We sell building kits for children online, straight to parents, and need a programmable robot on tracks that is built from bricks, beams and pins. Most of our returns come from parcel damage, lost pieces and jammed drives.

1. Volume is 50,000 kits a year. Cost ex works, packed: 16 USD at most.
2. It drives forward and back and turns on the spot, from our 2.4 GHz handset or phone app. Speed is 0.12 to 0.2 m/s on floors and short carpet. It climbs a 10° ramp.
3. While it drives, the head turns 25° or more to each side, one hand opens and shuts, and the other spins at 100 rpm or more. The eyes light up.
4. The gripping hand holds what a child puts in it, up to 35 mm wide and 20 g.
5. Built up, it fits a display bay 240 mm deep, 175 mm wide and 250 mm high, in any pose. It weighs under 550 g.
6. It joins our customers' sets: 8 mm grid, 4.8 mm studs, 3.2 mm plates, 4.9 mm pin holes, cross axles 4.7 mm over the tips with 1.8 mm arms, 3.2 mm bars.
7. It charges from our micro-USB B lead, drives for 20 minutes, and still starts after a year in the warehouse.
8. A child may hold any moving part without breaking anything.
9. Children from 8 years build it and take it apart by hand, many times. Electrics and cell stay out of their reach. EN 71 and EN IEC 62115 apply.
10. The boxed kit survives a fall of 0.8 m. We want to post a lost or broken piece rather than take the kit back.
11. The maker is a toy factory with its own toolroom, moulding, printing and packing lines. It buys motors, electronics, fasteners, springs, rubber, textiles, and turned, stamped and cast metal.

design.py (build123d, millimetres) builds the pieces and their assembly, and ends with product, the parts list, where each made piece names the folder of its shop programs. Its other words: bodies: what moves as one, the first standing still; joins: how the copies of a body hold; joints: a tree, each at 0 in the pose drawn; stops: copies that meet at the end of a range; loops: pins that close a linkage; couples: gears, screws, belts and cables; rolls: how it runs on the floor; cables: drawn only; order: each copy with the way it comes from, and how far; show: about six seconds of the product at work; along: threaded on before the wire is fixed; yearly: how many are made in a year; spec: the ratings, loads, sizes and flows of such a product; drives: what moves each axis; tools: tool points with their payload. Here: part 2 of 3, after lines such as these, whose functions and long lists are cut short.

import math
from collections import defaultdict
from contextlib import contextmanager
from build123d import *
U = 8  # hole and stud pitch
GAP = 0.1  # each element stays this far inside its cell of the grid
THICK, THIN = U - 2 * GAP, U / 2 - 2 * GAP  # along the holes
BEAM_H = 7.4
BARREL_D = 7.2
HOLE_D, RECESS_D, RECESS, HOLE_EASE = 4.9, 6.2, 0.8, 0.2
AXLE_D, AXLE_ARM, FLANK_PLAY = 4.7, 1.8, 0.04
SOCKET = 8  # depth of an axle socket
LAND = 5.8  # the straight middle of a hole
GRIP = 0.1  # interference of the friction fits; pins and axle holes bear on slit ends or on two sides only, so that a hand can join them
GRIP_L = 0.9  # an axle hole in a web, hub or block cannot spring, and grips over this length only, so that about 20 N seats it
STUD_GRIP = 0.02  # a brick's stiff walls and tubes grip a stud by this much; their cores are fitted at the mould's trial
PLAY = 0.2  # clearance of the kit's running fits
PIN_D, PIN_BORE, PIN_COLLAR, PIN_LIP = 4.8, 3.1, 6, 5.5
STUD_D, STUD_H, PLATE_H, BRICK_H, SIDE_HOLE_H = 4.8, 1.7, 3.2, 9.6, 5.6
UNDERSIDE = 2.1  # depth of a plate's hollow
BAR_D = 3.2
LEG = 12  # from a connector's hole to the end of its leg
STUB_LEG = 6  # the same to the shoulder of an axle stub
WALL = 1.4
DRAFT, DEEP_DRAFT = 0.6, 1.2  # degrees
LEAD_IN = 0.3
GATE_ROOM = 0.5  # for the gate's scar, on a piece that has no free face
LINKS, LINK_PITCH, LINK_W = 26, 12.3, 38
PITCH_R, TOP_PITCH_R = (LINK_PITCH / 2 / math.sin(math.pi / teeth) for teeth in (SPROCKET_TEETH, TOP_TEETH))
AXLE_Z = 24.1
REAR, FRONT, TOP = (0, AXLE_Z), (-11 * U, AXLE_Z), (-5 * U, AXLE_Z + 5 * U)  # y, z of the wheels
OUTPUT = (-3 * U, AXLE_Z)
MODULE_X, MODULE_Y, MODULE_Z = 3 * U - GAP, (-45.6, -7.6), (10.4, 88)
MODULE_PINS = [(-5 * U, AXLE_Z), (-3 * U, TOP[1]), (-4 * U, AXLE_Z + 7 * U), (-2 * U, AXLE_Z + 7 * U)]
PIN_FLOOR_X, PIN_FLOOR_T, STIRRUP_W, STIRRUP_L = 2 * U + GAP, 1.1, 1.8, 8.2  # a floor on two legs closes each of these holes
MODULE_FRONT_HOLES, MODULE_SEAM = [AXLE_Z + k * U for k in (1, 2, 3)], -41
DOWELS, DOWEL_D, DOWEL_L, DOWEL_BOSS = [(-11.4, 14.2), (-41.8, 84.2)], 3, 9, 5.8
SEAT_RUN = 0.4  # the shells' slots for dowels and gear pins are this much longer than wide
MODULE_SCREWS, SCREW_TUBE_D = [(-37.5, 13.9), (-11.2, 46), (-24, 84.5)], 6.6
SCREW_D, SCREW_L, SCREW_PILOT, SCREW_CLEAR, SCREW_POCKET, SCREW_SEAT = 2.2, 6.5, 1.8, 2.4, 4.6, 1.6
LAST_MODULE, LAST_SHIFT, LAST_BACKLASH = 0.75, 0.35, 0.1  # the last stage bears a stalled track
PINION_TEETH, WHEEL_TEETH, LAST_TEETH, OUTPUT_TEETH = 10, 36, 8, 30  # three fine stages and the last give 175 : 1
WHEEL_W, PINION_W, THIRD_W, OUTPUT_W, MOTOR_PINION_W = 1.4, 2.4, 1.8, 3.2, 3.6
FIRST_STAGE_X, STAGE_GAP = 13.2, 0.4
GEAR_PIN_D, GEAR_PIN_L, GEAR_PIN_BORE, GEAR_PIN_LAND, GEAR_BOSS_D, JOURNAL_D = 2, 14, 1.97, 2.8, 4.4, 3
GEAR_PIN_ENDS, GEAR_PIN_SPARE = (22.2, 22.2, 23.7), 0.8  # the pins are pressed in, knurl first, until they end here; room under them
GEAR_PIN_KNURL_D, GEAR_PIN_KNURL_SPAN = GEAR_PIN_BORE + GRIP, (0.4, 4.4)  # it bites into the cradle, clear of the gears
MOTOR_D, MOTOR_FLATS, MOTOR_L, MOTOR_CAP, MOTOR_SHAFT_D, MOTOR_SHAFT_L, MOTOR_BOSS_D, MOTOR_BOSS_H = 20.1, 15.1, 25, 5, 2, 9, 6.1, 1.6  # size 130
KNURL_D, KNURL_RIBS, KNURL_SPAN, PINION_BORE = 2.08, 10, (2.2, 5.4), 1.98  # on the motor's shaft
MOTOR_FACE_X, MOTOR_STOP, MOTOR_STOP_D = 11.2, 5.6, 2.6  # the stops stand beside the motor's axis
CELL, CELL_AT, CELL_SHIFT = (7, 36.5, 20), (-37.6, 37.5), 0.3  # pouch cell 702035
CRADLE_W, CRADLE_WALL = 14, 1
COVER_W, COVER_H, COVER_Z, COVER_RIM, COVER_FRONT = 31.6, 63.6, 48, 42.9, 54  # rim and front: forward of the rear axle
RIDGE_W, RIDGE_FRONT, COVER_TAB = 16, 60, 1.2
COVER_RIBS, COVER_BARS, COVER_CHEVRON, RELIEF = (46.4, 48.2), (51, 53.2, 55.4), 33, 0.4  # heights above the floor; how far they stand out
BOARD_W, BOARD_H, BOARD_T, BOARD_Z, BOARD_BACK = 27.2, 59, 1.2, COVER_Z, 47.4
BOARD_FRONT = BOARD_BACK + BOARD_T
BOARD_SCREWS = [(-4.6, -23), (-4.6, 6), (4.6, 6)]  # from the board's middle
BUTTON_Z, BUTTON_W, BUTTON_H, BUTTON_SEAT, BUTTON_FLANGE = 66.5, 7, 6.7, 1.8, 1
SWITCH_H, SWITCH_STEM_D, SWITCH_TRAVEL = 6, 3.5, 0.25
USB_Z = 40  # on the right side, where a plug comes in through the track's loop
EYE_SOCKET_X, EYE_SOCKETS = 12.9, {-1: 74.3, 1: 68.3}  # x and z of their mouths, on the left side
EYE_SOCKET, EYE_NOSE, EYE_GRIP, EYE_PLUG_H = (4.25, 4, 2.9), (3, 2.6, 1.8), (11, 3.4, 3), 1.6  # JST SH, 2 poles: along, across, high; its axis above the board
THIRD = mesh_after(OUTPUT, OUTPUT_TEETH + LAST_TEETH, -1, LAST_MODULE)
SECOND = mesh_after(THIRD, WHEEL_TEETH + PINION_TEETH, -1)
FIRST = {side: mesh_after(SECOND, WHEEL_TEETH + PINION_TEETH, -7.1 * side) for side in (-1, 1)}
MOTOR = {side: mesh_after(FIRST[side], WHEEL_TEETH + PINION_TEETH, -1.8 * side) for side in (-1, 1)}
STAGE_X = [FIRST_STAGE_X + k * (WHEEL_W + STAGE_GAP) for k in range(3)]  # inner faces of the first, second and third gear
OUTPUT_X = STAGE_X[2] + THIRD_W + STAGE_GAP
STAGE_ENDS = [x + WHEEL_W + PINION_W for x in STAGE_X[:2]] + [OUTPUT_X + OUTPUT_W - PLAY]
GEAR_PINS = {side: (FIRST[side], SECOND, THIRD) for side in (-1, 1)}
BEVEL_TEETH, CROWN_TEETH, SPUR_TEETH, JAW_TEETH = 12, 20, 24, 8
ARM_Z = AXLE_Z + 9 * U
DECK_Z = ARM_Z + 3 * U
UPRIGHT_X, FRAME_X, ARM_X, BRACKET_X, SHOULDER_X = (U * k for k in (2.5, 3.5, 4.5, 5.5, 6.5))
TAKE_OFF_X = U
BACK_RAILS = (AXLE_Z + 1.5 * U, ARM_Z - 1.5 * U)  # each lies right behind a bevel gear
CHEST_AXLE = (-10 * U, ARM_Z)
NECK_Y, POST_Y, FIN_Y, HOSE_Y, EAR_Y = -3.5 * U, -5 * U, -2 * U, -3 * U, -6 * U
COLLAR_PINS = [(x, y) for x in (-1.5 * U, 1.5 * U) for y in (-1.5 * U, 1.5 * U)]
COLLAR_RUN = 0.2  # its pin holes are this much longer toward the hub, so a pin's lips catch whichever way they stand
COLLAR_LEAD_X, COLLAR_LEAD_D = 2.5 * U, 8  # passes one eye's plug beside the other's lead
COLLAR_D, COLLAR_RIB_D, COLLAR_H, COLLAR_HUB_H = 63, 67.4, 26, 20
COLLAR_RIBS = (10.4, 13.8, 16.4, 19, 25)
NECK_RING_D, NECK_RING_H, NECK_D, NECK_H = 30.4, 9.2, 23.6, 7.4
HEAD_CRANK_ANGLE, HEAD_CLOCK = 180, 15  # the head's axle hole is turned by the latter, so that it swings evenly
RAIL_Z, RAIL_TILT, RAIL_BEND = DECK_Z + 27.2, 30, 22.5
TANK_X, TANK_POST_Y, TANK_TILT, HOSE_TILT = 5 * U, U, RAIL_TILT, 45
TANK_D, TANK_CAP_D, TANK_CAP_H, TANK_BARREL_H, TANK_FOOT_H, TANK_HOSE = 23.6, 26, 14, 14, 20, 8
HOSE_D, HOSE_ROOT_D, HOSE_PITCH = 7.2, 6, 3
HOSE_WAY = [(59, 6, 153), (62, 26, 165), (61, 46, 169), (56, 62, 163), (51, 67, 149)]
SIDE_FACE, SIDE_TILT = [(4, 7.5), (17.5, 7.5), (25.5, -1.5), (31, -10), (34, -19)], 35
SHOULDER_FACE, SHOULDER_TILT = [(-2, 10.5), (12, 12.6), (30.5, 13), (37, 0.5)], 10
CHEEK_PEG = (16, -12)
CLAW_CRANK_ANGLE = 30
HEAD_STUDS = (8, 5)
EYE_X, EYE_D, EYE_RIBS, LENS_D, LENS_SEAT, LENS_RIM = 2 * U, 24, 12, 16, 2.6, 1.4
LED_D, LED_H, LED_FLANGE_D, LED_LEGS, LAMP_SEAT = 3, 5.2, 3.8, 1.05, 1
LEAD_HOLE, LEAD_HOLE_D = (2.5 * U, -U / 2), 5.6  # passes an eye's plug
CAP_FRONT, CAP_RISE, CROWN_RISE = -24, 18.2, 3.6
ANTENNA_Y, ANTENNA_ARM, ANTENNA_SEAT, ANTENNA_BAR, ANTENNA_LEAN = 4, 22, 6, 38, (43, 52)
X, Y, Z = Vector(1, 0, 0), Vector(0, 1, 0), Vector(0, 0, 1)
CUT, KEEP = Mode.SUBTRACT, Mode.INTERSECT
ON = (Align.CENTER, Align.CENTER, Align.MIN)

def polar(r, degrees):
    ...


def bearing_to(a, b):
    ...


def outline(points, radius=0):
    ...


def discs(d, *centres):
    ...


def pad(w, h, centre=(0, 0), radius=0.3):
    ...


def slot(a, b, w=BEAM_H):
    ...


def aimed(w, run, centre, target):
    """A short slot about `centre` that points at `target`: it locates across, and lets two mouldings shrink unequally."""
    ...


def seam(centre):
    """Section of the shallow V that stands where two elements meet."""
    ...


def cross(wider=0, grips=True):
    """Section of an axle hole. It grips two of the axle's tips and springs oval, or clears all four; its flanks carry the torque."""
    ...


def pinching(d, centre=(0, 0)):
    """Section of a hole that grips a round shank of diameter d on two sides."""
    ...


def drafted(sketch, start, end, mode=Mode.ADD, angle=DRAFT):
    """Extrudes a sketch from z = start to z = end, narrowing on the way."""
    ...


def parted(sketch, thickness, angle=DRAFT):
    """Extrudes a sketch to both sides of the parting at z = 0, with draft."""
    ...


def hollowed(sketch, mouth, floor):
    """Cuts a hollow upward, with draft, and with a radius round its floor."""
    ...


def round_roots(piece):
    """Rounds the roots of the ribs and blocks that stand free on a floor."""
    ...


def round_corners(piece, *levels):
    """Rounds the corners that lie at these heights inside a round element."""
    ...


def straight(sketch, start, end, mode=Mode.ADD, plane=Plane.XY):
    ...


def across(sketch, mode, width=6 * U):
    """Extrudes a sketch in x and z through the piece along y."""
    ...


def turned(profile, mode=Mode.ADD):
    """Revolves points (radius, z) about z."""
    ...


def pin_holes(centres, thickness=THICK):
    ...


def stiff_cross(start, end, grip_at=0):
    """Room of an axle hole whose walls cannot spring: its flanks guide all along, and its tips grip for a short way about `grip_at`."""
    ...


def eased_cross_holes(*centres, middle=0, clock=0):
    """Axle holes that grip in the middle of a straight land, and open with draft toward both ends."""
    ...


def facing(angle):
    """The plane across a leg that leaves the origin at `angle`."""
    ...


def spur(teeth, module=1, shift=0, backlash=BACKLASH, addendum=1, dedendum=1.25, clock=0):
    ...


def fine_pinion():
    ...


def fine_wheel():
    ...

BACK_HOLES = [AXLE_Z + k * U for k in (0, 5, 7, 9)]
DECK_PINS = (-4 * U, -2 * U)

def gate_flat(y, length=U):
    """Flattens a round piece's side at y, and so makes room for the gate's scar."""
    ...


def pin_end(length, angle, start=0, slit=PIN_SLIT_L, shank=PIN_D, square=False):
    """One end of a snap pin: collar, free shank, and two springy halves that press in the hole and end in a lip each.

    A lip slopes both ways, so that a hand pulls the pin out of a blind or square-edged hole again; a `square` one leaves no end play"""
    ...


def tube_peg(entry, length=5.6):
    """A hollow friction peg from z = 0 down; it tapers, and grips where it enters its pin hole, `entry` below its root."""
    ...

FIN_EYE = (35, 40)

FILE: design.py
def make_fin(side):
    """A shallow dish, hollow toward the outside, on a snap peg along y; it ends in an eye."""
    plan = outline([(-3.7, 1), (3.7, 1), (35, 34), (35, 43.4), (21, 43), (4, 37), (-11.5, 21), (-11.5, 12)], 3)
    with BuildPart() as fin:
        drafted(plan, 0, 2.8, angle=35)
        drafted(plan, 0, -1)
        drafted(offset(plan, -1.7, mode=Mode.PRIVATE), -1, 1.4, CUT, 20)
        straight(discs(BARREL_D - 0.4), -3, -GAP, plane=Plane.XZ)
        pin_end(U, -90, -GAP, U - 1)
        straight(discs(PIN_BORE), -1.4, U, CUT, Plane.XZ)
        parted(discs(BEAM_H + PLAY, FIN_EYE), THICK)
        straight(discs(BARREL_D - 0.4, (FIN_EYE[1], 0)), FIN_EYE[0], FIN_EYE[0] + U, plane=Plane.YZ)
        straight(discs(HOLE_D, (FIN_EYE[1], 0)), FIN_EYE[0] + U / 2, FIN_EYE[0] + U, CUT, Plane.YZ)
        pin_holes([FIN_EYE])
        if side > 0:
            mirror(about=Plane.XY, mode=Mode.REPLACE)
    return fin.part


def make_collar():
    """A ribbed rim; its hub is the neck's bearing, and four slots that point at it centre it on the deck's pins."""
    r, rib, floor = COLLAR_D / 2, COLLAR_RIB_D / 2, THICK - 1.6
    ribs = [p for z in COLLAR_RIBS for p in ((r, z - 0.8), (rib - 0.3, z - 0.55), (rib, z), (rib - 0.3, z + 0.55), (r, z + 0.8))]
    with BuildPart() as collar:
        turned([(0, floor), (r - WALL, floor), (r - WALL + GAP, 3), (r, 3), *ribs, (r, COLLAR_H), (r - WALL + GAP, COLLAR_H), (r - WALL - GAP, THICK), (0, THICK)])
        drafted(discs(THICK + 0.4, (0, 0), *COLLAR_PINS), floor, 0)
        drafted(discs(THICK + 0.4), THICK, COLLAR_HUB_H - GAP)
        round_corners(collar, floor, THICK)
        turned([(0, 0), (HOLE_D / 2 + 0.16, 0), (HOLE_D / 2, COLLAR_HUB_H / 2), (HOLE_D / 2 + 0.16, COLLAR_HUB_H), (0, COLLAR_HUB_H)], CUT)
        for centre in COLLAR_PINS:
            straight(aimed(HOLE_D, COLLAR_RUN, centre, (0, 0)), 0, THICK, CUT)
            for face, way in ((0, 1), (THICK, -1)):
                seat = face + way * RECESS
                drafted(aimed(RECESS_D + 0.04, COLLAR_RUN, centre, (0, 0)), face, seat, CUT, DEEP_DRAFT)
                drafted(aimed(HOLE_D + 2 * HOLE_EASE, COLLAR_RUN, centre, (0, 0)), seat, seat + way * HOLE_EASE, CUT, 45)
        straight(discs(COLLAR_LEAD_D, (COLLAR_LEAD_X, 0)), 0, U, CUT)
    return collar.part


ROUND_STUDS = [polar(U, 90 * k) for k in range(4)]  # they grip in the wall of a round brick three studs across


def cup(outside, inside):
    """A round element, open at z = 0, with a hub for an axle; both walls are points (radius, z) from the rim up."""
    hub, foot = BARREL_D / 2 - GAP, outside[-1][1] - THICK if outside[-1][1] > BRICK_H else 0
    turned([(0, foot), (hub, foot), (hub + 0.25, inside[-1][1]), *reversed(inside), *outside, (0, outside[-1][1])])
    eased_cross_holes(middle=outside[-1][1] - THICK / 2)


def make_neck(d=NECK_D, high=NECK_H):
    with BuildPart() as neck:
        cup([(d / 2, 0), (d / 2 - 0.12, high - 0.4), (d / 2 - 0.5, high)], [(d / 2 - WALL, 0), (d / 2 - WALL - 0.12, high - WALL)])
        round_corners(neck, high - WALL)
    return neck.part


def make_neck_ring():
    with BuildPart() as ring:
        add(make_neck(NECK_RING_D, NECK_RING_H))
        with PolarLocations(NECK_RING_D / 2, 8, 22.5):
            with Locations((0, 0, NECK_RING_H)):
                Cylinder(1.9, 1.2, mode=CUT)
        studs(ROUND_STUDS, NECK_RING_H)
    return ring.part


def make_tank_cap():
    r, step, top = TANK_CAP_D / 2, 9, 11
    with BuildPart() as cap:
        cup([(r, 0), (r - 0.12, step), (top + 0.1, step), (top, TANK_CAP_H)], [(r - WALL, 0), (r - WALL - 0.1, step - WALL), (top - WALL, step - WALL), (top - WALL - 0.1, TANK_CAP_H - WALL)])
        round_corners(cap, step - WALL, TANK_CAP_H - WALL)
        with PolarLocations(r + 3.7, 10):
            Cone(3.9, 4.1, step, align=ON, mode=CUT)
        drafted(discs(BARREL_D, (TANK_HOSE - 0.4, 0)), TANK_CAP_H - 1, TANK_CAP_H - U)
        eased_cross_holes((TANK_HOSE, 0), middle=TANK_CAP_H - THICK / 2)
    return cap.part


def make_tank_barrel():
    r, high = TANK_D / 2, TANK_BARREL_H - GAP
    with BuildPart() as part:
        cup([(r, 0), (r - 0.16, high)], [(r - WALL, 0), (r - WALL - 0.16, high - WALL)])
        straight(discs(HOLE_D, *[polar(7.2, 45 + 90 * k) for k in range(4)]), high - 2, high, CUT)
        studs(ROUND_STUDS, high)
    return part.part


def make_tank_foot():
    r = TANK_CAP_D / 2 - 0.5
    with BuildPart() as foot:
        cup([(r, 0), (r - 0.12, 8), (r - 1.6, 14), (r - 5, TANK_FOOT_H)], [(r - WALL, 0), (r - WALL - 0.12, 7.8), (r - 3, 13.4), (r - 5.9, TANK_FOOT_H - WALL)])
    return foot.part


def tank_axis(side):
    """Middle of a tank's top, and the way up its axis."""
    up, elbow = Vector(0, *polar(1, 90 - TANK_TILT)), Vector(side * TANK_X, TANK_POST_Y + 2 * LEG + 2 * U, RAIL_Z)
    return elbow + Vector(0, up.Z, -up.Y) * (LEG + STUB_LEG) - up * U, up


def hose_root(side):
    """Mouth of the connector on the shoulder that a hose stands on, and its way."""
    way = Vector(0, *polar(1, HOSE_TILT))
    return Vector(side * SHOULDER_X, HOSE_Y, DECK_Z + U) + way * LEG, way


def make_hose(side):
    """Corrugated hose, bought straight, as it curves from the shoulder to the tank."""
    (start, out), (top, up) = hose_root(side), tank_axis(side)
    end = top + X * (side * TANK_HOSE) + up * GAP
    with BuildLine() as line:
        Line(start, start + out * U)
        Spline(start + out * U, *[(side * x, y, z) for x, y, z in HOSE_WAY], end + up * U, tangents=(out, -up))
        Line(end + up * U, end)
    path = line.wire()
    count = 3 * round(path.length / HOSE_PITCH) + 1
    planes = [Plane(path @ (k / count), x_dir=(path % (k / count)).cross(X), z_dir=path % (k / count)) for k in range(count + 1)]
    with BuildPart() as hose:
        loft([plane * discs(HOSE_ROOT_D if k % 3 == 2 else HOSE_D) for k, plane in enumerate(planes)], ruled=True)
        sweep(planes[0] * discs(AXLE_D - GRIP), path, mode=CUT)
    return hose.part


# ---------------------------------------------------------------- head
def stud_grid(nx, ny, centre=(0, 0)):
    return [(centre[0] + (i - (nx - 1) / 2) * U, centre[1] + (k - (ny - 1) / 2) * U) for i in range(nx) for k in range(ny)]


def footprint(nx, ny, centre=(0, 0)):
    return pad(nx * U - 2 * GAP, ny * U - 2 * GAP, centre)


def studs(centres, z):
    r = STUD_D / 2
    with BuildPart() as stud:
        turned([(0, 0), (r, 0), (r, STUD_H - LEAD_IN), (r - LEAD_IN, STUD_H), (0, STUD_H)])
    with Locations(*[(x, y, z) for x, y in centres]):
        add(stud.part)


def underside(nx, ny, depth=UNDERSIDE, centre=(0, 0)):
    """The hollow under a brick, whose walls and tubes grip the studs below."""
    room, wide = U - STUD_D + STUD_GRIP, min(nx, ny) > 1
    angle = DRAFT * (depth > PLATE_H)
    posts = stud_grid(max(nx - 1, 1), max(ny - 1, 1), centre)
    post_d = (U * math.sqrt(2) if wide else U) - STUD_D + STUD_GRIP
    with BuildPart() as hollow:
        drafted(pad(nx * U - room, ny * U - room, centre), 0, depth, angle=angle)
        drafted(discs(post_d + 2 * depth * math.tan(math.radians(angle)), *posts), depth, 0, CUT, angle)
        if wide:
            drafted(discs(post_d - 2, *posts), 0, depth, angle=angle)
    return hollow.part


def make_plate(nx, ny, studded=True):
    with BuildPart() as plate:
        drafted(footprint(nx, ny), 0, PLATE_H)
        add(underside(nx, ny), mode=CUT)
        if studded:
            studs(stud_grid(nx, ny), PLATE_H)
    return plate.part


def make_brick(length, holes):
    """One stud wide, with pin holes at `holes` along it."""
    with BuildPart() as brick:
        drafted(footprint(length, 1), 0, BRICK_H)
        add(underside(length, 1), mode=CUT)
        studs(stud_grid(length, 1), BRICK_H)
        pin_holes([Pos(x, 0, SIDE_HOLE_H) * Rot(90, 0, 0) for x in holes])
        for x, _ in stud_grid(length, 1):
            left, right = (0.2 if x + way * U / 2 in holes else 2.2 for way in (-1, 1))
            if left + right > WALL:
                drafted(pad(left + right, 4.6, (x + (right - left) / 2, 0)), UNDERSIDE, BRICK_H - WALL, CUT)
    return brick.part


def make_face_brick():
    return make_brick(6, [k * U for k in range(-2, 3)])


def make_side_brick():
    return make_brick(HEAD_STUDS[1], [ANTENNA_Y])


def make_head_base():
    """Two plates high, undercut and notched at the sides, undercut at the back; the neck axle grips in its hub."""
    (nx, ny), high = HEAD_STUDS, 2 * PLATE_H
    w, deep = nx * U / 2, ny * U / 2
    with BuildPart() as base:
        drafted(footprint(nx, ny), high, 0)
        hollowed(pad(2 * w - 3.2, 2 * deep - 3.2, radius=1), 0, high - WALL)
        for way in (-1, 1):
            straight(outline([(way * (w - U - 3), -0.1), (way * (w + 1), 3.2), (way * (w + 1), -1)]), -2 * deep, 2 * deep, CUT, Plane.XZ)
            straight(pad(U, THICK, (way * w, 0)), 0, high - WALL, CUT)
        straight(outline([(deep - 11, -0.1), (deep + 1, 5), (deep + 1, -1)]), -2 * w, 2 * w, CUT, Plane.YZ)
        drafted(pad(2 * w - 2 * U, 1.2) + pad(1.2, 2 * deep - 2 * U) + discs(U + 1), high - 1, 0)
        round_roots(base)
        straight(seam((GAP - deep, PLATE_H)), -w, w, CUT, Plane.YZ)
        eased_cross_holes(middle=PLATE_H + GAP, clock=HEAD_CLOCK)
        straight(discs(LEAD_HOLE_D, LEAD_HOLE, (-LEAD_HOLE[0], LEAD_HOLE[1])), -1, U, CUT)
        studs([(x, y) for x, y in stud_grid(nx, ny) if abs(x) > w - U or abs(y) > deep - U], high)
    return base.part


def make_brow(side):
    """Rounds off the head's side; along y, with its outer face toward `side`."""
    ny, high, r = HEAD_STUDS[1], 4 * PLATE_H, 6.4
    half = ny * U / 2
    with BuildSketch() as profile:
        with BuildLine():
            Polyline((0, high), (-half, high), (-half, 0), (half, 0), (half, PLATE_H))
            ThreePointArc((half, PLATE_H), (11, high - 2.6), (0, high))
        make_face()
    with BuildPart() as brow:
        drafted(footprint(1, ny), 0, high)
        straight(profile.sketch, -U, U, KEEP, Plane.YZ)
        across(pad(3 * U, 3 * high, (side * (U / 2 - GAP - 1.5 * U), -0.5 * high), r), KEEP)
        add(underside(1, ny), mode=CUT)
        for y, top in ((-2 * U, high - 4), (-U, high - 4), (0, high - 4), (U, high - 4.4), (2 * U, PLATE_H)):
            drafted(pad(4.6, 4.7, (0, y)), UNDERSIDE, top, CUT)
    return brow.part


def make_cap_slope():
    """Half of the cap's curved front; it stands on two rows of studs, and overhangs them forward."""
    back, front = U - GAP, CAP_FRONT + U / 2
    with BuildSketch() as profile:
        with BuildLine():
            Polyline((front, 1.8), (front, 0), (back, 0), (back, CAP_RISE))
            ThreePointArc((back, CAP_RISE), (-U, 12), (front, 1.8))
        make_face()
    with BuildPart() as hollow:
        add(underside(2, 2, CAP_RISE))
        drafted(pad(2 * U - 3.2, -U - front - 1.6, (0, (front - U + 1.6) / 2)), 0, CAP_RISE)
        straight(Pos(1, -1.6) * profile.sketch, -U, U, KEEP, Plane.YZ)
    with BuildPart() as slope:
        drafted(pad(2 * U - 2 * GAP, back - front, (0, (back + front) / 2)), 0, CAP_RISE)
        straight(profile.sketch, -U, U, KEEP, Plane.YZ)
        add(hollow.part, mode=CUT)
    return slope.part


EAR_PEGS = [(-U / 2, 11), (U / 2, 11)]


def ear_holes():
    return Sketch() + [pinching(BAR_D, peg) for peg in EAR_PEGS]


def make_cap_crown():
    """The cap's flat rear, a tall brick with a sloping top."""
    high = CAP_RISE + PLATE_H
    top = [(-U, -1), (-U, high), (U, high + CROWN_RISE), (U, -1)]
    with BuildPart() as hollow:
        add(underside(4, 2, high + CROWN_RISE))
        straight(Pos(0, -1.6) * outline(top), -2 * U, 2 * U, KEEP, Plane.YZ)
    with BuildPart() as crown:
        drafted(footprint(4, 2), 0, high + CROWN_RISE)
        straight(outline(top), -2 * U, 2 * U, KEEP, Plane.YZ)
        add(hollow.part, mode=CUT)
        for way in (-1, 1):
            straight(ear_holes(), way * (2 * U - 2.4), way * 2 * U, CUT, Plane.YZ)
            along = Vector(0, 2 * U, CROWN_RISE)
            straight(seam((0, 0)), -U, 3 * U, CUT, Plane((way * (2 * U - 0.3), -U, high - 2), X, along))
    return crown.part


def make_cap_ear(side):
    """A quarter-round tile on the crown's side."""
    with BuildSketch() as shape:
        with BuildLine():
            Polyline((5, 19.6), (-15, 17), (-15, PLATE_H), (12, PLATE_H))
            ThreePointArc((12, PLATE_H), (10.2, 11.5), (5, 19.6))
        make_face()
    with BuildPart() as ear:
        straight(shape.sketch, 0, 2.2)
        straight(discs(BAR_D, *EAR_PEGS), -2, 0)
        chamfer(ear.edges().group_by(Axis.Z)[0], LEAD_IN)
        if side < 0:
            mirror(about=Plane.YZ, mode=Mode.REPLACE)
    return ear.part


def make_cap_cheek():
    """A plate with a low wall along its middle."""
    with BuildPart() as cheek:
        drafted(pad(THICK, 2 * U - 2 * GAP), 0, PLATE_H - 0.2)
        drafted(pad(2.8, 2 * U - 0.4), 2, BRICK_H)
        add(underside(1, 2), mode=CUT)
    return cheek.part


def make_eye_ring():
    """A ribbed dish on a hollow peg. The lamp goes in from the front, on to the shoulder in the boss, and the lens keeps it there; its lead leaves through the peg."""
    r, lens, rim = EYE_D / 2, (LENS_D - GRIP) / 2, LENS_SEAT + LENS_RIM
    with BuildPart() as ring:
        turned([(0, 0), (lens + 1, 0), (r, 3.6), (r, 6), (r - 0.4, 6.4), (r - 1.3, 6.4), (r - 1.6, 5.2), (lens + 0.4, rim + 0.3), (lens, rim),
                (lens, LENS_SEAT), (lens - 1, LENS_SEAT), (lens - 2, WALL), (3.3, WALL), (3.1, LENS_SEAT), (0, LENS_SEAT)])
        for k in range(EYE_RIBS):
            straight(Rot(0, 0, 360 * k / EYE_RIBS) * pad(1.8, 0.9, (r - 2.1, 0), 0.2), rim, 5.3)
        straight(discs(PIN_BORE), 0, U, CUT)
        straight(pinching(LED_FLANGE_D), LAMP_SEAT, U, CUT)
        tube_peg(1)
    return ring.part


def make_lens():
    r, pocket = LENS_D / 2, LAMP_SEAT + LED_H + GAP - LENS_SEAT
    with BuildSketch(Plane.XZ) as section:
        with BuildLine():
            Polyline((r, LENS_RIM), (r, LEAD_IN), (r - LEAD_IN, 0), (r - 1.4, 0), (r - 2, 0.6), (1.9, 1.4), (1.7, pocket), (0, pocket),
                     (0, pocket + 1.1), (2.4, pocket + 1.1), (2.9, pocket + 0.6), (3, 2.6))
            ThreePointArc((3, 2.6), (5.5, 2.15), (r, LENS_RIM))
        make_face()
    with BuildPart() as lens:
        revolve(section.sketch, Axis.Z)
        gate_flat(-r)  # at the bottom of the rim
    return lens.part


def make_antenna_arm():
    """An eye for the friction pin, a knuckle, and a square holder for the bar."""
    with BuildPart() as arm:
        straight(slot((0, 0), (2, 0), BEAM_H), -THIN / 2, THIN / 2)
        straight(discs(6.4, (7, 0)) + pad(6, 4, (6, 0)), -THIN / 2 + GAP, THIN / 2 - GAP)
        straight(pad(ANTENNA_ARM - 10, 4.9, ((ANTENNA_ARM + 10) / 2, 0)), -2.45, 2.45)
        straight(discs(2.6, (7, 0)) + discs(1.4, (12.6, 0)), -U, U, CUT)
        pin_holes([(0, 0)], THIN)
        straight(pinching(BAR_D), ANTENNA_ARM - ANTENNA_SEAT, ANTENNA_ARM, CUT, Plane.YZ)
    return arm.part


def make_antenna_bar():
    with BuildPart() as bar:
        straight(discs(BAR_D), 0, ANTENNA_BAR, plane=Plane.YZ)
        fillet(bar.edges().filter_by(GeomType.CIRCLE), 0.7)
    return bar.part


# ---------------------------------------------------------------- power module; in its shells x, y, z are the robot's y, z, x
def module_plan(inset=0):
    (front, back), (low, high) = MODULE_Y, MODULE_Z
    return pad(back - front - 2 * inset, high - low - 2 * inset, ((front + back) / 2, (low + high) / 2), 2.4 - inset)


def eased_hole(d, centre, mouth, bottom, angle=0):
    """A round hole along z with a lead-in; with `angle` it narrows toward its bottom."""
    way, r = math.copysign(1, bottom - mouth), d / 2
    with BuildPart() as hole:
        turned([(0, mouth), (r + LEAD_IN, mouth), (r, mouth + way * LEAD_IN), (r - abs(bottom - mouth) * math.tan(math.radians(angle)), bottom), (0, bottom)])
    with Locations(centre):
        add(hole.part, mode=CUT)


def eased_slot(w, centre, mouth, bottom, angle=0):
    """The same as a slot that points at the third gear's pin, whose round seat locates the shell"""
    throat = mouth + math.copysign(LEAD_IN, bottom - mouth)
    drafted(aimed(w + 2 * LEAD_IN, SEAT_RUN, centre, THIRD), mouth, throat, CUT, 45)
    drafted(aimed(w, SEAT_RUN, centre, THIRD), throat, bottom, CUT, angle)


def stirrups(length, width=STIRRUP_W):
    """Plan of the straps that carry the floors of the module's pin holes; the lowest stands upright, clear of the output gear."""
    return Sketch() + [Pos(*centre) * Rot(0, 0, 0 if k else 90) * pad(length, width, radius=0.2) for k, centre in enumerate(MODULE_PINS)]


def blind_holes(wider=0):
    """Section of the module's pin holes: two shallow keyways leave room for a pin's lips under the straps."""
    return discs(HOLE_D + wider, *MODULE_PINS) + stirrups(PIN_LIP + PLAY + wider, STIRRUP_W + wider)


def make_module_shell(side):
    floor, front, rib_x = MODULE_X - WALL, MODULE_Y[0], COVER_W / 2 + 0.5
    rib = MODULE_FRONT_HOLES[0] - U / 2, MODULE_FRONT_HOLES[-1] + U / 2
    with BuildPart() as shell:
        drafted(module_plan(), 0, MODULE_X)
        hollowed(module_plan(WALL), 0, floor)
        drafted(module_plan(WALL) & pad(2 * U, 4 * U, OUTPUT), 0, floor, CUT)  # the radius stops short of the output gear's tips
        drafted(discs(BARREL_D, *MODULE_PINS) + pad(5, U + 1, (front + 3.2, AXLE_Z + 1)), floor + GAP, MODULE_X - THICK + RECESS + 0.02)
        drafted(pad(THICK, rib[1] - rib[0] - 1, (front + 0.8 + THICK / 2, sum(rib) / 2)), floor + GAP, rib_x)
        drafted(discs(SCREW_TUBE_D, *MODULE_SCREWS), floor + GAP, 0)
        for centre in DOWELS:
            drafted(pad(DOWEL_BOSS, DOWEL_BOSS, centre, 1.6), floor + GAP, WALL / 2 + GAP)
            eased_slot(DOWEL_D + GAP, centre, WALL / 2 + GAP, floor, DRAFT)
        for centre, stage_end, pin_end_x in zip(GEAR_PINS[side], STAGE_ENDS, GEAR_PIN_ENDS):
            drafted(discs(GEAR_BOSS_D, centre), floor + GAP, stage_end + PLAY)
            seat = eased_hole if centre == THIRD else eased_slot
            seat(GEAR_PIN_D + GAP / 2, centre, stage_end + PLAY, pin_end_x + 0.5)
        # One post stops this side's motor at its face, one the other motor at its end cap
        for (y, z), way, end in ((MOTOR[side], -side, MOTOR_FACE_X), (MOTOR[-side], 1, MOTOR_L - MOTOR_FACE_X)):
            drafted(discs(MOTOR_STOP_D, (y + way * MOTOR_STOP, z)), floor + GAP, end + GAP)
        pin_holes([(*centre, UPRIGHT_X) for centre in MODULE_PINS])
        # Every pin hole is blind: no pin or axle reaches the cell or the gears
        drafted(stirrups(STIRRUP_L), floor + GAP, PIN_FLOOR_X - PIN_FLOOR_T)
        straight(discs(HOLE_D - GAP, *MODULE_PINS), PIN_FLOOR_X - PIN_FLOOR_T, PIN_FLOOR_X)
        straight(blind_holes(), PIN_FLOOR_X, PIN_FLOOR_X + LAND / 2, CUT)
        drafted(blind_holes(0.11), MODULE_X, PIN_FLOOR_X + LAND / 2, CUT)
        eased_hole(BARREL_D + PLAY, OUTPUT, floor, MODULE_X)
        straight(seam((0, 0)), MODULE_Z[0], MODULE_Z[1], CUT, Plane((MODULE_SEAM, 0, MODULE_X), Z, Y))
        drafted(discs(SCREW_POCKET + 0.2 if side > 0 else SCREW_POCKET - 1, *MODULE_SCREWS), MODULE_X, SCREW_SEAT if side > 0 else SCREW_L, CUT)
        drafted(discs(SCREW_CLEAR if side > 0 else SCREW_PILOT, *MODULE_SCREWS), 0, U, CUT, 0.8)
        drafted(pad(2 * WALL + 1.6, COVER_H + 0.5, (front - 0.2, COVER_Z)), 0, COVER_W / 2 + GAP, CUT)
        holes = [(z, UPRIGHT_X) for z in MODULE_FRONT_HOLES]
        straight(discs(HOLE_D, *holes), front - 1, front + THICK - 0.4, CUT, Plane.YZ)
        straight(discs(RECESS_D, *holes), front - 1, front + RECESS, CUT, Plane.YZ)
        if side < 0:
            mirror(about=Plane.XY, mode=Mode.REPLACE)
    return shell.part


def motor_section(grow=0):
    return discs(MOTOR_D + grow) & pad(MOTOR_FLATS + grow, 2 * MOTOR_D)


def rooted(sketch, thickness, web):
    """A block that stands through the cradle's web, with a radius at its root on both sides."""
    with BuildPart() as root:
        straight(module_plan(-U), -WALL / 2, WALL / 2)
        parted(sketch, thickness)
        round_roots(root)
        straight(web, -WALL, WALL, KEEP)
    add(root.part)
    parted(sketch, thickness)

def make_cradle():
    """Holds motors, cell and gear pins. Its dowels lead each shell before the pins reach their seats"""
    room, cell_w = pad(CELL[0] + 0.8, CELL[1] + 1.5, CELL_AT), CELL[2] + 2
    with BuildSketch() as web:
        add(module_plan(WALL + 0.3))
        add(discs(SCREW_TUBE_D + 0.6, *MODULE_SCREWS), mode=CUT)
        add(pad(U, COVER_H + U, (MODULE_Y[0] - 1, COVER_Z - 2)), mode=CUT)
        for side, (y, z) in MOTOR.items():
            add(pad(U, MOTOR_D - 3, (y - side * U, z)), mode=CUT)
    plan = web.sketch.faces().sort_by(SortBy.AREA)[-1]
    with BuildPart() as cradle:
        rooted(pad(2 * (MOTOR[-1][0] - SECOND[0]) + BEAM_H, MOTOR_D + 2 * CRADLE_WALL + 0.6, (SECOND[0], MOTOR[1][1]), 0.8), CRADLE_W, plan)
        rooted(offset(room, CRADLE_WALL + 0.15, mode=Mode.PRIVATE), cell_w, plan)
        parted(discs(DOWEL_D, *DOWELS), 2 * DOWEL_L)
        chamfer([edge for edge in cradle.edges().filter_by(GeomType.CIRCLE) if abs(abs(edge.center().Z) - DOWEL_L) < GAP], 0.5)
        parted(discs(JOURNAL_D + 2.8, OUTPUT), 2 * (FIRST_STAGE_X + 1.3))
        for way in (-1, 1):
            for centre, x, end in zip(GEAR_PINS[way], STAGE_X, GEAR_PIN_ENDS):
                drafted(discs(GEAR_BOSS_D, centre), 0, way * (x - PLAY))
                mouth, land = x - PLAY, end - GEAR_PIN_L - GEAR_PIN_SPARE + GEAR_PIN_LAND
                eased_hole(GEAR_PIN_BORE + 2 * (mouth - land) * math.tan(math.radians(DRAFT)), centre, way * mouth, way * land, DRAFT)
                straight(discs(GEAR_PIN_BORE, centre), way * (land - GEAR_PIN_LAND), way * land, CUT)
            drafted(discs(SCREW_TUBE_D + 0.6, MODULE_SCREWS[-1]), way * CRADLE_W / 2, 0, CUT)
            drafted(room, way * cell_w / 2, 0, CUT)
            for centre in MOTOR.values():
                drafted(Pos(*centre) * motor_section(0.1), way * CRADLE_W / 2, 0, CUT)
                drafted(Pos(*centre) * motor_section(0.3), way * FIRST_STAGE_X, way * CRADLE_W / 2, CUT)
            eased_hole(JOURNAL_D + PLAY + GAP, OUTPUT, way * (FIRST_STAGE_X + 1.3), way * WALL / 2, DRAFT)
    return cradle.part


def make_motor_pinion():
    with BuildPart() as pinion:
        straight(fine_pinion(), 0, MOTOR_PINION_W)
        Cylinder(PINION_BORE / 2, 2 * U, mode=CUT)
    return pinion.part


def compound_gear(wheel_w, pinion, width):
    """Wheel and pinion in one, free on a gear pin"""
    with BuildPart() as gear:
        straight(fine_wheel(), 0, wheel_w)
        straight(pinion, wheel_w, width)
        Cylinder((GEAR_PIN_D + GAP) / 2, 2 * U, mode=CUT)
    return gear.part


def make_reduction_gear():
    return compound_gear(WHEEL_W, fine_pinion(), WHEEL_W + PINION_W)


def make_third_gear():
    return compound_gear(THIRD_W, spur(LAST_TEETH, LAST_MODULE, LAST_SHIFT, LAST_BACKLASH, addendum=0.85), STAGE_ENDS[2] - STAGE_X[2])


def make_output_gear():
    """Its hub ends flush with the module's side in an axle socket"""
    outer, inner = MODULE_X - OUTPUT_X, FIRST_STAGE_X + 1.5 - OUTPUT_X
    floor = outer - SOCKET + GAP
    with BuildPart() as gear:
        straight(spur(OUTPUT_TEETH, LAST_MODULE, -LAST_SHIFT, LAST_BACKLASH, addendum=0.95), 0, OUTPUT_W)
        straight(discs(BARREL_D), 0, outer)
        chamfer(gear.edges().group_by(Axis.Z)[-1], LEAD_IN)
        drafted(discs(BARREL_D), 0, inner)
        straight(discs(JOURNAL_D), inner - 3, inner)
        straight(cross(), floor, floor + GATE_ROOM, CUT)  # the left axle's chamfered tip stands here; the right one's stands 0.4 further out, and leaves about 0.5 of the grip
        add(stiff_cross(floor + GATE_ROOM, outer, floor + GATE_ROOM + GRIP_L / 2), mode=CUT)
    return gear.part


def ridge(inset, base=COVER_FRONT - 3):
    with BuildSketch() as section:
        with BuildLine():
            ends = [(COVER_Z + way * (COVER_H / 2 - 1.5 - inset), COVER_FRONT - 1.2 * inset) for way in (-1, 1)]
            ThreePointArc(ends[0], (COVER_Z, RIDGE_FRONT - inset), ends[1])
            Polyline(ends[1], (ends[1][0], base), (ends[0][0], base), ends[0])
        make_face()
    with BuildPart() as part:
        drafted(pad(RIDGE_W - 2 * inset, COVER_H - 2, (0, COVER_Z)), base, RIDGE_FRONT)
        straight(section.sketch, -RIDGE_W, RIDGE_W, KEEP, Plane.YZ)
    return part.part


# Openings in the cover's sides: along the board, above it, middle, corner radius
USB_PORT = (8.4, 3.4, (USB_Z, BOARD_FRONT + 1.35), 1)  # for a micro-USB B plug, whose grip of 10.6 x 8.5 clears the shell
EYE_PORTS = [(EYE_GRIP[1] + 0.6, EYE_GRIP[2] + 0.6, (z, BOARD_FRONT + EYE_PLUG_H), 0.6) for z in EYE_SOCKETS.values()]
COVER_SLOT = (10.4, 1.8, (71.2, BOARD_FRONT), 0.4)
BUTTON_STOP = BOARD_FRONT + SWITCH_H - BUTTON_SEAT + BUTTON_FLANGE + 0.4  # the sleeve keeps the button in


def make_module_cover():
    """The clear front (toward z). Its tabs lie behind the shells' front wall, and the board is screwed into it."""
    posts = [(x, BOARD_Z + y) for x, y in BOARD_SCREWS]
    chevron = outline([(0, 0), (3.6, 7), (2.2, 7), (0, 2.8), (-2.2, 7), (-3.6, 7)])
    with BuildPart() as inside:
        drafted(pad(BUTTON_W + 3, BUTTON_W + 3, (0, BUTTON_Z), 2.4), RIDGE_FRONT, BUTTON_STOP)
        drafted(discs(5, *posts), RIDGE_FRONT, BOARD_FRONT, angle=DEEP_DRAFT)
        add(ridge(WALL / 2, BOARD_BACK), mode=KEEP)
    with BuildPart() as pilots:
        drafted(discs(SCREW_PILOT + GAP / 2, *posts), BOARD_FRONT, RIDGE_FRONT, angle=0.8)
        add(ridge(WALL, BOARD_BACK), mode=KEEP)
    with BuildPart() as relief:
        for w, h, heights in ((RIDGE_W - 1, 0.9, COVER_RIBS), (4, 1.2, COVER_BARS)):
            for z in heights:
                straight(pad(w, h, (0, z)), COVER_FRONT, RIDGE_FRONT + 1)
        straight(Pos(0, COVER_CHEVRON) * chevron, COVER_FRONT, RIDGE_FRONT + 1)
        add(ridge(-RELIEF), mode=KEEP)
    with BuildPart() as cover:
        drafted(pad(COVER_W, COVER_H, (0, COVER_Z), 1.6), COVER_RIM, COVER_FRONT)
        add([ridge(0), relief.part])
        straight(pad(COVER_W - U, COVER_H + 3, (0, COVER_Z)), COVER_RIM, COVER_RIM + COVER_TAB)
        hollowed(pad(COVER_W - 2 * WALL, COVER_H - 2 * WALL, (0, COVER_Z), 1), COVER_RIM, COVER_FRONT - WALL)
        add(ridge(WALL), mode=CUT)
        add(inside.part)
        straight(discs(STUD_D, *[(x, COVER_Z + k * U) for x in (-1.5 * U, 1.5 * U) for k in (-3.5, -2.5, -1.5, -0.5, 0.5, 3.5)]), COVER_FRONT - GAP, COVER_FRONT + 0.6)
        add(pilots.part, mode=CUT)
        drafted(pad(BUTTON_W + 0.8, BUTTON_W + 0.8, (0, BUTTON_Z), 1.5), RIDGE_FRONT, BUTTON_STOP, CUT)
        for port in EYE_PORTS:
            straight(pad(*port), COVER_W / 2 - 2, COVER_W, CUT, Plane.YZ)
        for port in (USB_PORT, COVER_SLOT):
            straight(pad(*port), -COVER_W, 2 - COVER_W / 2, CUT, Plane.YZ)
    return cover.part


def make_button():
    with BuildPart() as button:
        drafted(pad(BUTTON_W, BUTTON_W, radius=1.3), 0, BUTTON_H)
        fillet(button.faces().sort_by(Axis.Z)[-1].edges(), 0.6)
        straight(pad(BUTTON_W + 2.4, BUTTON_W + 2.4, radius=2), 0, BUTTON_FLANGE)
        straight(pinching(SWITCH_STEM_D), 0, BUTTON_SEAT, CUT)
        drafted(discs(SWITCH_STEM_D - 0.8), BUTTON_SEAT, 5.4, CUT)
    return button.part


def make_board():
    with BuildPart() as board:
        straight(pad(BOARD_W, BOARD_H, radius=1), 0, BOARD_T)
        straight(discs(SCREW_CLEAR, *BOARD_SCREWS), 0, BOARD_T, CUT)
    return board.part


# ---------------------------------------------------------------- bought parts
def make_motor():
    with BuildPart() as motor:
        straight(motor_section(), MOTOR_CAP - MOTOR_L, 0)
        fillet(motor.faces().sort_by(Axis.Z)[-1].edges(), 0.9)
        straight(motor_section(-1), -MOTOR_L, MOTOR_CAP - MOTOR_L)
        straight(discs(MOTOR_BOSS_D), -MOTOR_L - 1.5, MOTOR_BOSS_H)
        straight(discs(MOTOR_SHAFT_D + 0.04), -2.6, MOTOR_BOSS_H, CUT)
        for y in (-6.6, 6.6):
            straight(pad(2, 0.4, (0, y), 0.1), -MOTOR_L - 3, -MOTOR_L)  # terminals
    return motor.part


def knurl(d):
    """Section of a straight knurl on a 2 mm steel shaft."""
    return outline([polar(d / 2 - 0.14 * (k % 2), 180 * k / KNURL_RIBS) for k in range(2 * KNURL_RIBS)])


def make_motor_shaft():
    with BuildPart() as shaft:
        straight(discs(MOTOR_SHAFT_D), -2.5, MOTOR_SHAFT_L)
        chamfer(shaft.edges().group_by(Axis.Z)[-1], 0.2)
        straight(knurl(KNURL_D), *KNURL_SPAN)
    return shaft.part


def make_cell():
    with BuildPart() as cell:
        Box(*CELL)
        fillet(cell.edges().filter_by(Axis.Y), 1.8)
    return cell.part


def make_gear_pin():
    with BuildPart() as pin:
        Cylinder(GEAR_PIN_D / 2, GEAR_PIN_L, align=ON)
        chamfer(pin.edges().filter_by(GeomType.CIRCLE), 0.2)
        straight(knurl(GEAR_PIN_KNURL_D), *GEAR_PIN_KNURL_SPAN)
    return pin.part


def make_screw():
    with BuildPart() as screw:
        turned([(0, -SCREW_L), (0.2, -SCREW_L), (SCREW_D / 2, 1.8 - SCREW_L), (SCREW_D / 2, 0), (2.1, 0), (2.1, 1.1), (1.4, 1.8), (0, 1.8)])
        straight(pad(2.2, 0.5, radius=0.1) + pad(0.5, 2.2, radius=0.1), 0.8, 2, CUT)
    return screw.part


def make_switch():
    with BuildPart() as switch:
        Box(6, 6, 3.5, align=ON)
        for y in (-2.25, 2.25):
            straight(pad(9, 0.7, (0, y), 0.1), 0, 0.3)
        straight(discs(SWITCH_STEM_D + PLAY), 2.2, 4, CUT)
    return switch.part


def make_switch_stem():
    with BuildPart() as stem:
        straight(discs(SWITCH_STEM_D), 2.7, SWITCH_H)
        chamfer(stem.edges().group_by(Axis.Z)[-1], 0.15)
    return stem.part


def make_led():
    with BuildPart() as led:
        straight(discs(LED_D), 0, LED_H)
        fillet(led.edges().group_by(Axis.Z)[-1], 1.4)
        straight(discs(LED_FLANGE_D), 0, 1)
        for x in (-LED_LEGS, LED_LEGS):
            straight(pad(0.5, 0.5, (x, 0), 0.1), -4, 0)
    return led.part


def keyed_nose(grow=0):
    """Section of an eye plug's nose; one cut corner keys it."""
    w, h = EYE_NOSE[1] / 2 + grow, EYE_NOSE[2] / 2 + grow
    return Pos(0, EYE_PLUG_H) * outline([(-w, -h), (w, -h), (w, h - 0.6), (w - 0.6, h), (-w, h)])


def make_eye_socket():
    """Stands on z = 0, with its mouth at x = 0."""
    deep, w, h = EYE_SOCKET
    with BuildPart() as socket:
        straight(pad(deep, w, (-deep / 2, 0), GAP), 0, h)
        straight(keyed_nose(-0.01), -EYE_NOSE[0] - GAP, 0, CUT, Plane.YZ)
    return socket.part


def make_eye_plug():
    """It holds by friction. Its grip stands out of the module for the fingers, and still passes a pin hole."""
    long, w, h = EYE_GRIP
    with BuildPart() as plug:
        straight(pad(w, h, (0, EYE_PLUG_H), 0.6), 0, long, plane=Plane.YZ)
        straight(keyed_nose(), -EYE_NOSE[0], 0, plane=Plane.YZ)
    return plug.part


# ---------------------------------------------------------------- the building steps: where each copy lies, how it comes and what holds it
PLACES, BODIES = defaultdict(list), defaultdict(list, frame=[])
JOINS, JOINTS, COUPLES, LOOPS, DRIVES, ORDER = [], [], [], [], [], []
STEPS = [ORDER]
SIDES = {-1: "right", 1: "left"}
STAND = Rot(0, -90, 0)


def numbers(vector):
    return [round(c, 4) for c in Vector(vector)]


def at(origin, up=Z, along=None):
    """Places a piece with its z toward `up` and its x toward `along`."""
    return Location(Plane(Vector(origin), x_dir=along or (Y if abs(up.X) > 0.99 else X), z_dir=up))


def pointing(origin, way, up=None):
    """Places a pin, axle or connector with its x toward `way`."""
    return at(origin, up or (Y if abs(way.Z) > 0.99 else Z), way)


def axes(place):
    plane = Plane(place)
    return plane.x_dir, plane.y_dir, plane.z_dir


def copy_of(name, place, body="frame", **joins):
    PLACES[name].append(place)
    copy = f"{name}-{len(PLACES[name])}"
    BODIES[body].append(copy)
    JOINS.extend([copy, other, kind] for kind, others in joins.items() for other in others)
    return copy


def step(copies, way=None, travel=2 * U, **words):
    STEPS[-1].append({"put": copies, **({"from": numbers(way), "travel": travel} if way else {}), **words})


def put(name, place, way=None, travel=2 * U, body="frame", **joins):
    copy = copy_of(name, place, body, **joins)
    step([copy], way, travel)
    return copy


@contextmanager
def group(name, way, travel):
    """What is put inside is built aside first, and then comes as one."""
    STEPS.append([])
    yield
    ORDER.append({"group": name, "steps": STEPS.pop()})
    step([f"@{name}"], way, travel)


def pin(origin, way, *into, name="Pin", long=None, body="frame", travel=2 * U):
    """A friction pin that comes from `way`; its longer end points to `long`."""
    return put(name, pointing(origin, long or way), way, travel, body, snap=into)


def hinge(name, origin, axis, on="frame", **words):
    JOINTS.append({"name": name, "type": "hinge", "on": on, "moves": name, "at": numbers(origin), "axis": numbers(axis), **words})


class Shaft:
    """An axle and what is pushed on it. Distances count along the z of `frame`; with `bearing` it turns there."""

    def __init__(self, frame, name="frame", bearing=None):
        self.frame, self.name, self.axis, self.core, self.waiting = frame, name, axes(frame)[2], None, []
        if bearing is not None:
            hinge(name, self.seat(bearing).position, self.axis)

    def seat(self, distance, facing=1, clock=0):
        return self.frame * Pos(0, 0, distance) * Rot(0 if facing > 0 else 180, 0, clock)

    def axle(self, name, distance, way, travel, facing=1, press=()):
        self.core = put(name, self.seat(distance, facing) * STAND, way, travel, self.name, press=[*self.waiting, *press])
        return self.core

    def add(self, name, distance, way, travel=5 * U, facing=1, clock=0):
        copy = put(name, self.seat(distance, facing, clock), way, travel, self.name, press=[self.core] if self.core else [])
        self.waiting.append(copy)
        return copy


def on_x(centre, phase=0):
    return at((0, *centre), X, Vector(0, *polar(1, phase)))


def meshing(centre, phase, teeth, mate, mate_teeth):
    """Phase of the gear at `mate` that meshes with the one at `centre`."""
    line = bearing_to(centre, mate)
    return line + 180 + 180 / mate_teeth - (phase - line) * teeth / mate_teeth


def gear_pair(follower, driver, ratio, *between):
    COUPLES.append({"follows": follower, "drive": driver, "ratio": round(ratio, 5), "between": list(between)})


def knee(a, reach_a, b, reach_b):
    """Where two links of a plane linkage meet, to the right of the line from a to b."""
    span = math.dist(a, b)
    turn = math.degrees(math.acos((reach_a ** 2 + span ** 2 - reach_b ** 2) / (2 * reach_a * span)))
    return Vector(a) + Vector(polar(reach_a, bearing_to(a, b) - turn))


OUTPUT_PHASE = meshing(REAR, 0, SPUR_TEETH, OUTPUT, SPUR_TEETH)
BEVEL_PHASE = 180 / BEVEL_TEETH
REAR_PHASE, TAKE_OFF_PHASE = {-1: BEVEL_PHASE, 1: 0}, {-1: HEAD_CRANK_ANGLE, 1: BEVEL_PHASE}
STAGE_TEETH = [(OUTPUT_TEETH, LAST_TEETH)] + [(WHEEL_TEETH, PINION_TEETH)] * 3
RATIO = math.prod(wheel / pinion for wheel, pinion in STAGE_TEETH)
SIDEWAYS, FRONTWAYS = Location(Plane.YZ), Location(Plane.XZ)


def track_line(sag):
    """The line of the hinges round the three wheels; the long front run sags."""
    wheels = [(Vector(REAR), PITCH_R), (Vector(FRONT), PITCH_R), (Vector(TOP), TOP_PITCH_R)]
    runs = list(zip(wheels, wheels[1:] + wheels[:1]))
    normals = [bearing_to(tuple(a), tuple(b)) + math.degrees(math.acos((r - s) / (b - a).length)) for (a, r), (b, s) in runs]
    line, steps = [], [k / 100 for k in range(100)]
    for k, ((a, r), (b, s)) in enumerate(runs):
        wrap = (normals[k] - normals[(k + 1) % 3]) % 360
        line += [(a.X + (b.X - a.X) * u, a.Y + (b.Y - a.Y) * u, r + (s - r) * u - sag * math.sin(math.pi * u) ** 2 * (k == 1), normals[k]) for u in steps]
        line += [(b.X, b.Y, s, normals[k] - wrap * u) for u in steps]
    return [(y + polar(r, a)[0], z + polar(r, a)[1]) for y, z, r, a in line]


def track_hinges(phase):
    """Steps the links off along the line from a notch of the sprocket, with the sag that closes the loop."""
    low, high = 0, U
    for _ in range(16):
        line = track_line(sag := (low + high) / 2)
        hinges = [tuple(c + d for c, d in zip(REAR, polar(PITCH_R, phase - 90)))]
        for a, b in zip(line + line, line[1:] + line):
            near, far = math.dist(a, hinges[-1]), math.dist(b, hinges[-1])
            if len(hinges) <= LINKS and near < LINK_PITCH <= far:
                hinges.append(tuple(p + (q - p) * (LINK_PITCH - near) / (far - near) for p, q in zip(a, b)))
        low, high = (sag, high) if hinges[-1][0] < hinges[0][0] else (low, sag)
    return hinges


HINGES = {side: track_hinges(REAR_PHASE[side]) for side in SIDES}


def notch_phase(side, centre):
    """How a wheel is turned, with a notch at the hinge that lies nearest to it."""
    return bearing_to(centre, min(HINGES[side], key=lambda point: math.dist(point, centre)))


def build_motor(side, cradle):
    """One motor with its pinion, and the three pins of its gear train."""
    out, name = X * side, SIDES[side]
    centres, phases = [OUTPUT, THIRD, SECOND, FIRST[side], MOTOR[side]], [OUTPUT_PHASE]
    for centre, mate, (wheel, pinion) in zip(centres, centres[1:], STAGE_TEETH):
        phases.append(meshing(centre, phases[-1], wheel, mate, pinion))
    stages = [Shaft(on_x(centre, phase), f"{name} {stage}", side * x) for centre, phase, stage, x in zip(
        centres, phases, ("output", "third gear", "second gear", "first gear", "motor"), (FRAME_X, *reversed(STAGE_X), MOTOR_FACE_X))]
    for centre, end in zip(GEAR_PINS[side], GEAR_PIN_ENDS):
        put("Gear pin", at((side * (end - GEAR_PIN_L), *centre), out), out, press=[cradle])
    motor = stages[-1]
    with group(f"{name} motor", out, 4 * U):
        can = copy_of("Motor", at((side * MOTOR_FACE_X, *MOTOR[side]), out), press=[cradle])
        motor.core = copy_of("Motor shaft", motor.seat(side * MOTOR_FACE_X, side), motor.name)
        step([can, motor.core])
        motor.add("Motor pinion", side * FIRST_STAGE_X, out, 2 * U, side)
    DRIVES.append({"joint": f"{name} track", "by": [can, motor.core], "rated": 0.06, "peak": 0.15, "speed": round(13000 * 6 / RATIO)})
    return stages


def build_gear_train(side, stages):
    """Three reduction gears and the output gear drop on to their pins with this side up, and its shell closes over them."""
    out, gears = X * side, stages[-1].waiting[:1]
    for stage, kind, x in zip(stages[3::-1], ("Reduction gear", "Reduction gear", "Third gear", "Output gear"), (*STAGE_X, OUTPUT_X)):
        gears.insert(0, stage.add(kind, side * x, out, 2 * U, side))
    for k, (wheel, pinion) in enumerate(STAGE_TEETH):
        gear_pair(stages[k + 1].name, stages[k].name, -wheel / pinion, gears[k + 1], gears[k])
    return put(f"{SIDES[side].title()} shell", SIDEWAYS, out, 4 * U)


def eye_socket_place(side):
    return FRONTWAYS * Pos(EYE_SOCKET_X, EYE_SOCKETS[side], BOARD_FRONT)


def build_module():
    cradle = put("Cradle", SIDEWAYS)
    put("Cell", SIDEWAYS * Pos(CELL_AT[0] + CELL_SHIFT, CELL_AT[1]), X, 3 * U, glue=[cradle])  # on double-sided tape
    trains = {side: build_motor(side, cradle) for side in SIDES}
    # The finished front lies face down beside the cradle while the plugs of cell and motors are pressed on to the board's back; then it is laid on
    with group("front", -Y, 2 * U):
        put("Module cover", FRONTWAYS)
        with group("control", Y, 3 * U):
            board = put("Board", FRONTWAYS * Pos(0, BOARD_Z, BOARD_BACK))
            sockets = {side: put("Eye socket", eye_socket_place(side), -Y, solder=[board]) for side in SIDES}
            seat = FRONTWAYS * Pos(0, BUTTON_Z, BOARD_FRONT)
            switch, stem = copy_of("Switch", seat, solder=[board]), copy_of("Switch stem", seat, "button")
            step([switch, stem], -Y)
            put("Button", seat * Pos(0, 0, SWITCH_H - BUTTON_SEAT), -Y, body="button", press=[stem])
        for x, z in BOARD_SCREWS:
            put("Screw", at((x, -BOARD_BACK, BOARD_Z + z), Y), Y)
    JOINTS.append({"name": "button", "type": "slide", "on": "frame", "moves": "button", "at": numbers((seat * Pos(0, 0, 3)).position), "axis": [0, 1, 0], "range": [0, SWITCH_TRAVEL]})
    shells = {side: build_gear_train(side, trains[side]) for side in SIDES}
    for centre in MODULE_SCREWS:
        put("Screw", at((SCREW_SEAT, *centre), X), X, 4 * U)
    return shells, {side: trains[side][0] for side in SIDES}, sockets


def beam_along_y(name, x, y, z, way, **joins):
    return put(name, at((x, y, z), X), way, 3 * U, **joins)


def build_side(side, shell, back_pins=(), chest_pins=()):
    """The track beams and the side frame, pinned to the module."""
    out, x = X * side, side * FRAME_X
    low, high, *upper = [pin((side * 3 * U, *centre), out, shell) for centre in MODULE_PINS]
    beam = beam_along_y("Track beam", x, FRONT[0] + 6 * U, AXLE_Z, out, snap=[low])
    wheel = Shaft(on_x(TOP, notch_phase(side, TOP)), f"{SIDES[side]} top wheel", x)
    with group(f"{SIDES[side]} top beam", out, 3 * U):
        top = put("Top beam", at((x, TOP[0] / 2, TOP[1]), X), snap=[high, *back_pins[:1]])
        doubler = pin((side * 4 * U, TOP[0] + U, TOP[1]), out, top)
        beam_along_y("Top doubler", side * ARM_X, TOP[0] + U / 2, TOP[1], out, snap=[doubler])
        wheel.axle("Stop axle", side * 3 * U, -out, 6 * U, side)
        wheel.add("Dark bush", side * BRACKET_X, out)
    frame = put("Side frame", at((x, 0, ARM_Z), X), out, 3 * U, snap=[*upper, *back_pins[1:], *chest_pins])
    return beam, top, frame, wheel


def build_torso(shells):
    """Right side, back frame with the take-off shafts, chest bracket, left side."""
    backs, chests = [[(side * 3 * U, 0, z) for z in BACK_HOLES[1:3]] for side in SIDES], [[(side * 3 * U, y, ARM_Z) for y in DECK_PINS] for side in SIDES]
    sides = {-1: build_side(-1, shells[-1])}
    _, top, frame, _ = sides[-1]
    back_pins = [pin(place, X, holder) for place, holder in zip(backs[0], (top, frame))]
    chest_pins = [pin(place, X, name="Long pin", long=-X, travel=3 * U) for place in chests[0]]
    uprights = {}
    with group("back", X, 2 * U):
        back = put("Back frame", FRONTWAYS, snap=back_pins)
        for side, holes in ((-1, 10), (1, 8)):
            shaft = Shaft(Pos(side * TAKE_OFF_X, 0) * Rot(0, 0, TAKE_OFF_PHASE[side]), f"{SIDES[side]} take-off", BACK_RAILS[1])
            shaft.axle(f"Axle {holes}", AXLE_Z + (holes + 1) * U / 2, Z, 12 * U)
            uprights[side] = shaft, shaft.add("Bevel gear", AXLE_Z, -Z), shaft.add("Bevel gear", ARM_Z, Z, facing=-1)
    chest = put("Chest bracket", Pos(0, 0, ARM_Z), X, snap=chest_pins)
    arm_pins = {-1: chest_pins, 1: [pin(place, X, chest, name="Long pin") for place in chests[1]]}
    sides[1] = build_side(1, shells[1], [pin(place, X, back) for place in backs[1]])
    return sides, uprights, chest, arm_pins


def build_drive(side, beam, output, upright):
    """From the module's output to the rear axle, and up the back to the shoulder."""
    out, name, (take_off, lower, upper) = X * side, SIDES[side], upright
    output.axle("Axle 4", side * 4 * U, out, 5 * U)
    driver = output.add("Drive gear", side * ARM_X, out)
    rear = Shaft(on_x(REAR, REAR_PHASE[side]), f"{name} track", side * FRAME_X)
    bevel = rear.add("Bevel gear", side * TAKE_OFF_X, -Z, 2 * U, side)
    rear.axle("Axle 6", side * ARM_X, out, 6 * U)
    gear_pair(output.name, rear.name, -1, driver, rear.add("Drive gear", side * ARM_X, out))
    gear_pair(take_off.name, rear.name, -side, lower, bevel)
    rear.add("Dark bush", side * BRACKET_X, out)
    short, *long = [pin((side * 4 * U, FRONT[0] + k * U, AXLE_Z), out, beam, name=kind) for k, kind in ((2, "Pin"), (4, "Long pin"), (5, "Grey long pin"))]
    beam_along_y("Front doubler", side * ARM_X, FRONT[0] + 2.5 * U, AXLE_Z, out, snap=[short])
    beam_along_y("Gear guard", side * BRACKET_X, OUTPUT[0] - 2 * U, AXLE_Z, out, snap=long)
    front = Shaft(on_x(FRONT, notch_phase(side, FRONT)), f"{name} front wheel", side * FRAME_X)
    front.axle("Stop axle", side * 3 * U, -out, 5 * U, side)
    front.add("Dark bush", side * BRACKET_X, out)
    shoulder = Shaft(on_x((0, ARM_Z), CLAW_CRANK_ANGLE - 45 if side < 0 else 0), f"{name} shoulder", side * FRAME_X)
    gear_pair(shoulder.name, take_off.name, side, shoulder.add("Bevel gear", side * TAKE_OFF_X, Z, 3 * U, side), upper)
    shoulder.axle(*(("Axle 5.5", -4.25 * U) if side < 0 else ("Axle 5", 3.75 * U)), out, 6 * U)
    return rear, front, shoulder


def panel_place(origin, out, tilt=0):
    c, s = polar(1, tilt)
    return at(origin, out * c + Z * s, Z * c - out * s)


def build_chest(bracket):
    middle = put("Chest panel", panel_place((0, *CHEST_AXLE), -Y), -Y, 3 * U)
    axle = put("Axle 7", Pos(0, *CHEST_AXLE), X, 6 * U, press=[middle, bracket])
    for side, name in SIDES.items():
        panel = put(f"{name.title()} chest panel", panel_place((side * 3 * U, *CHEST_AXLE), -Y, SIDE_TILT), X * side, 3 * U, press=[axle])
        put(f"{name.title()} cheek tile", at((side * ARM_X, CHEST_AXLE[0] - CHEEK_PEG[1], ARM_Z + CHEEK_PEG[0]), X * side, Y * side), X * side, press=[panel])


BRACKET_Y = EAR_Y + 2 * U


def bracket_pins(side, frame):
    return [pin((side * 4 * U, BRACKET_Y + y, ARM_Z), X * side, frame, name="Long pin") for y in (-U, U)]


def build_shoulder(side, pins):
    bracket = put("Shoulder bracket", at((side * BRACKET_X, BRACKET_Y, ARM_Z), Z, X * side), snap=pins)
    peg = pin((side * SHOULDER_X, EAR_Y + U / 2, ARM_Z + U), Y, bracket, travel=U + 1)
    panel = copy_of("Shoulder panel", panel_place((side * SHOULDER_X, POST_Y, ARM_Z + U), X * side, SHOULDER_TILT), snap=[peg])
    step([panel], path=[[0, U, 0], [side * 3 * U, 0, 0]])
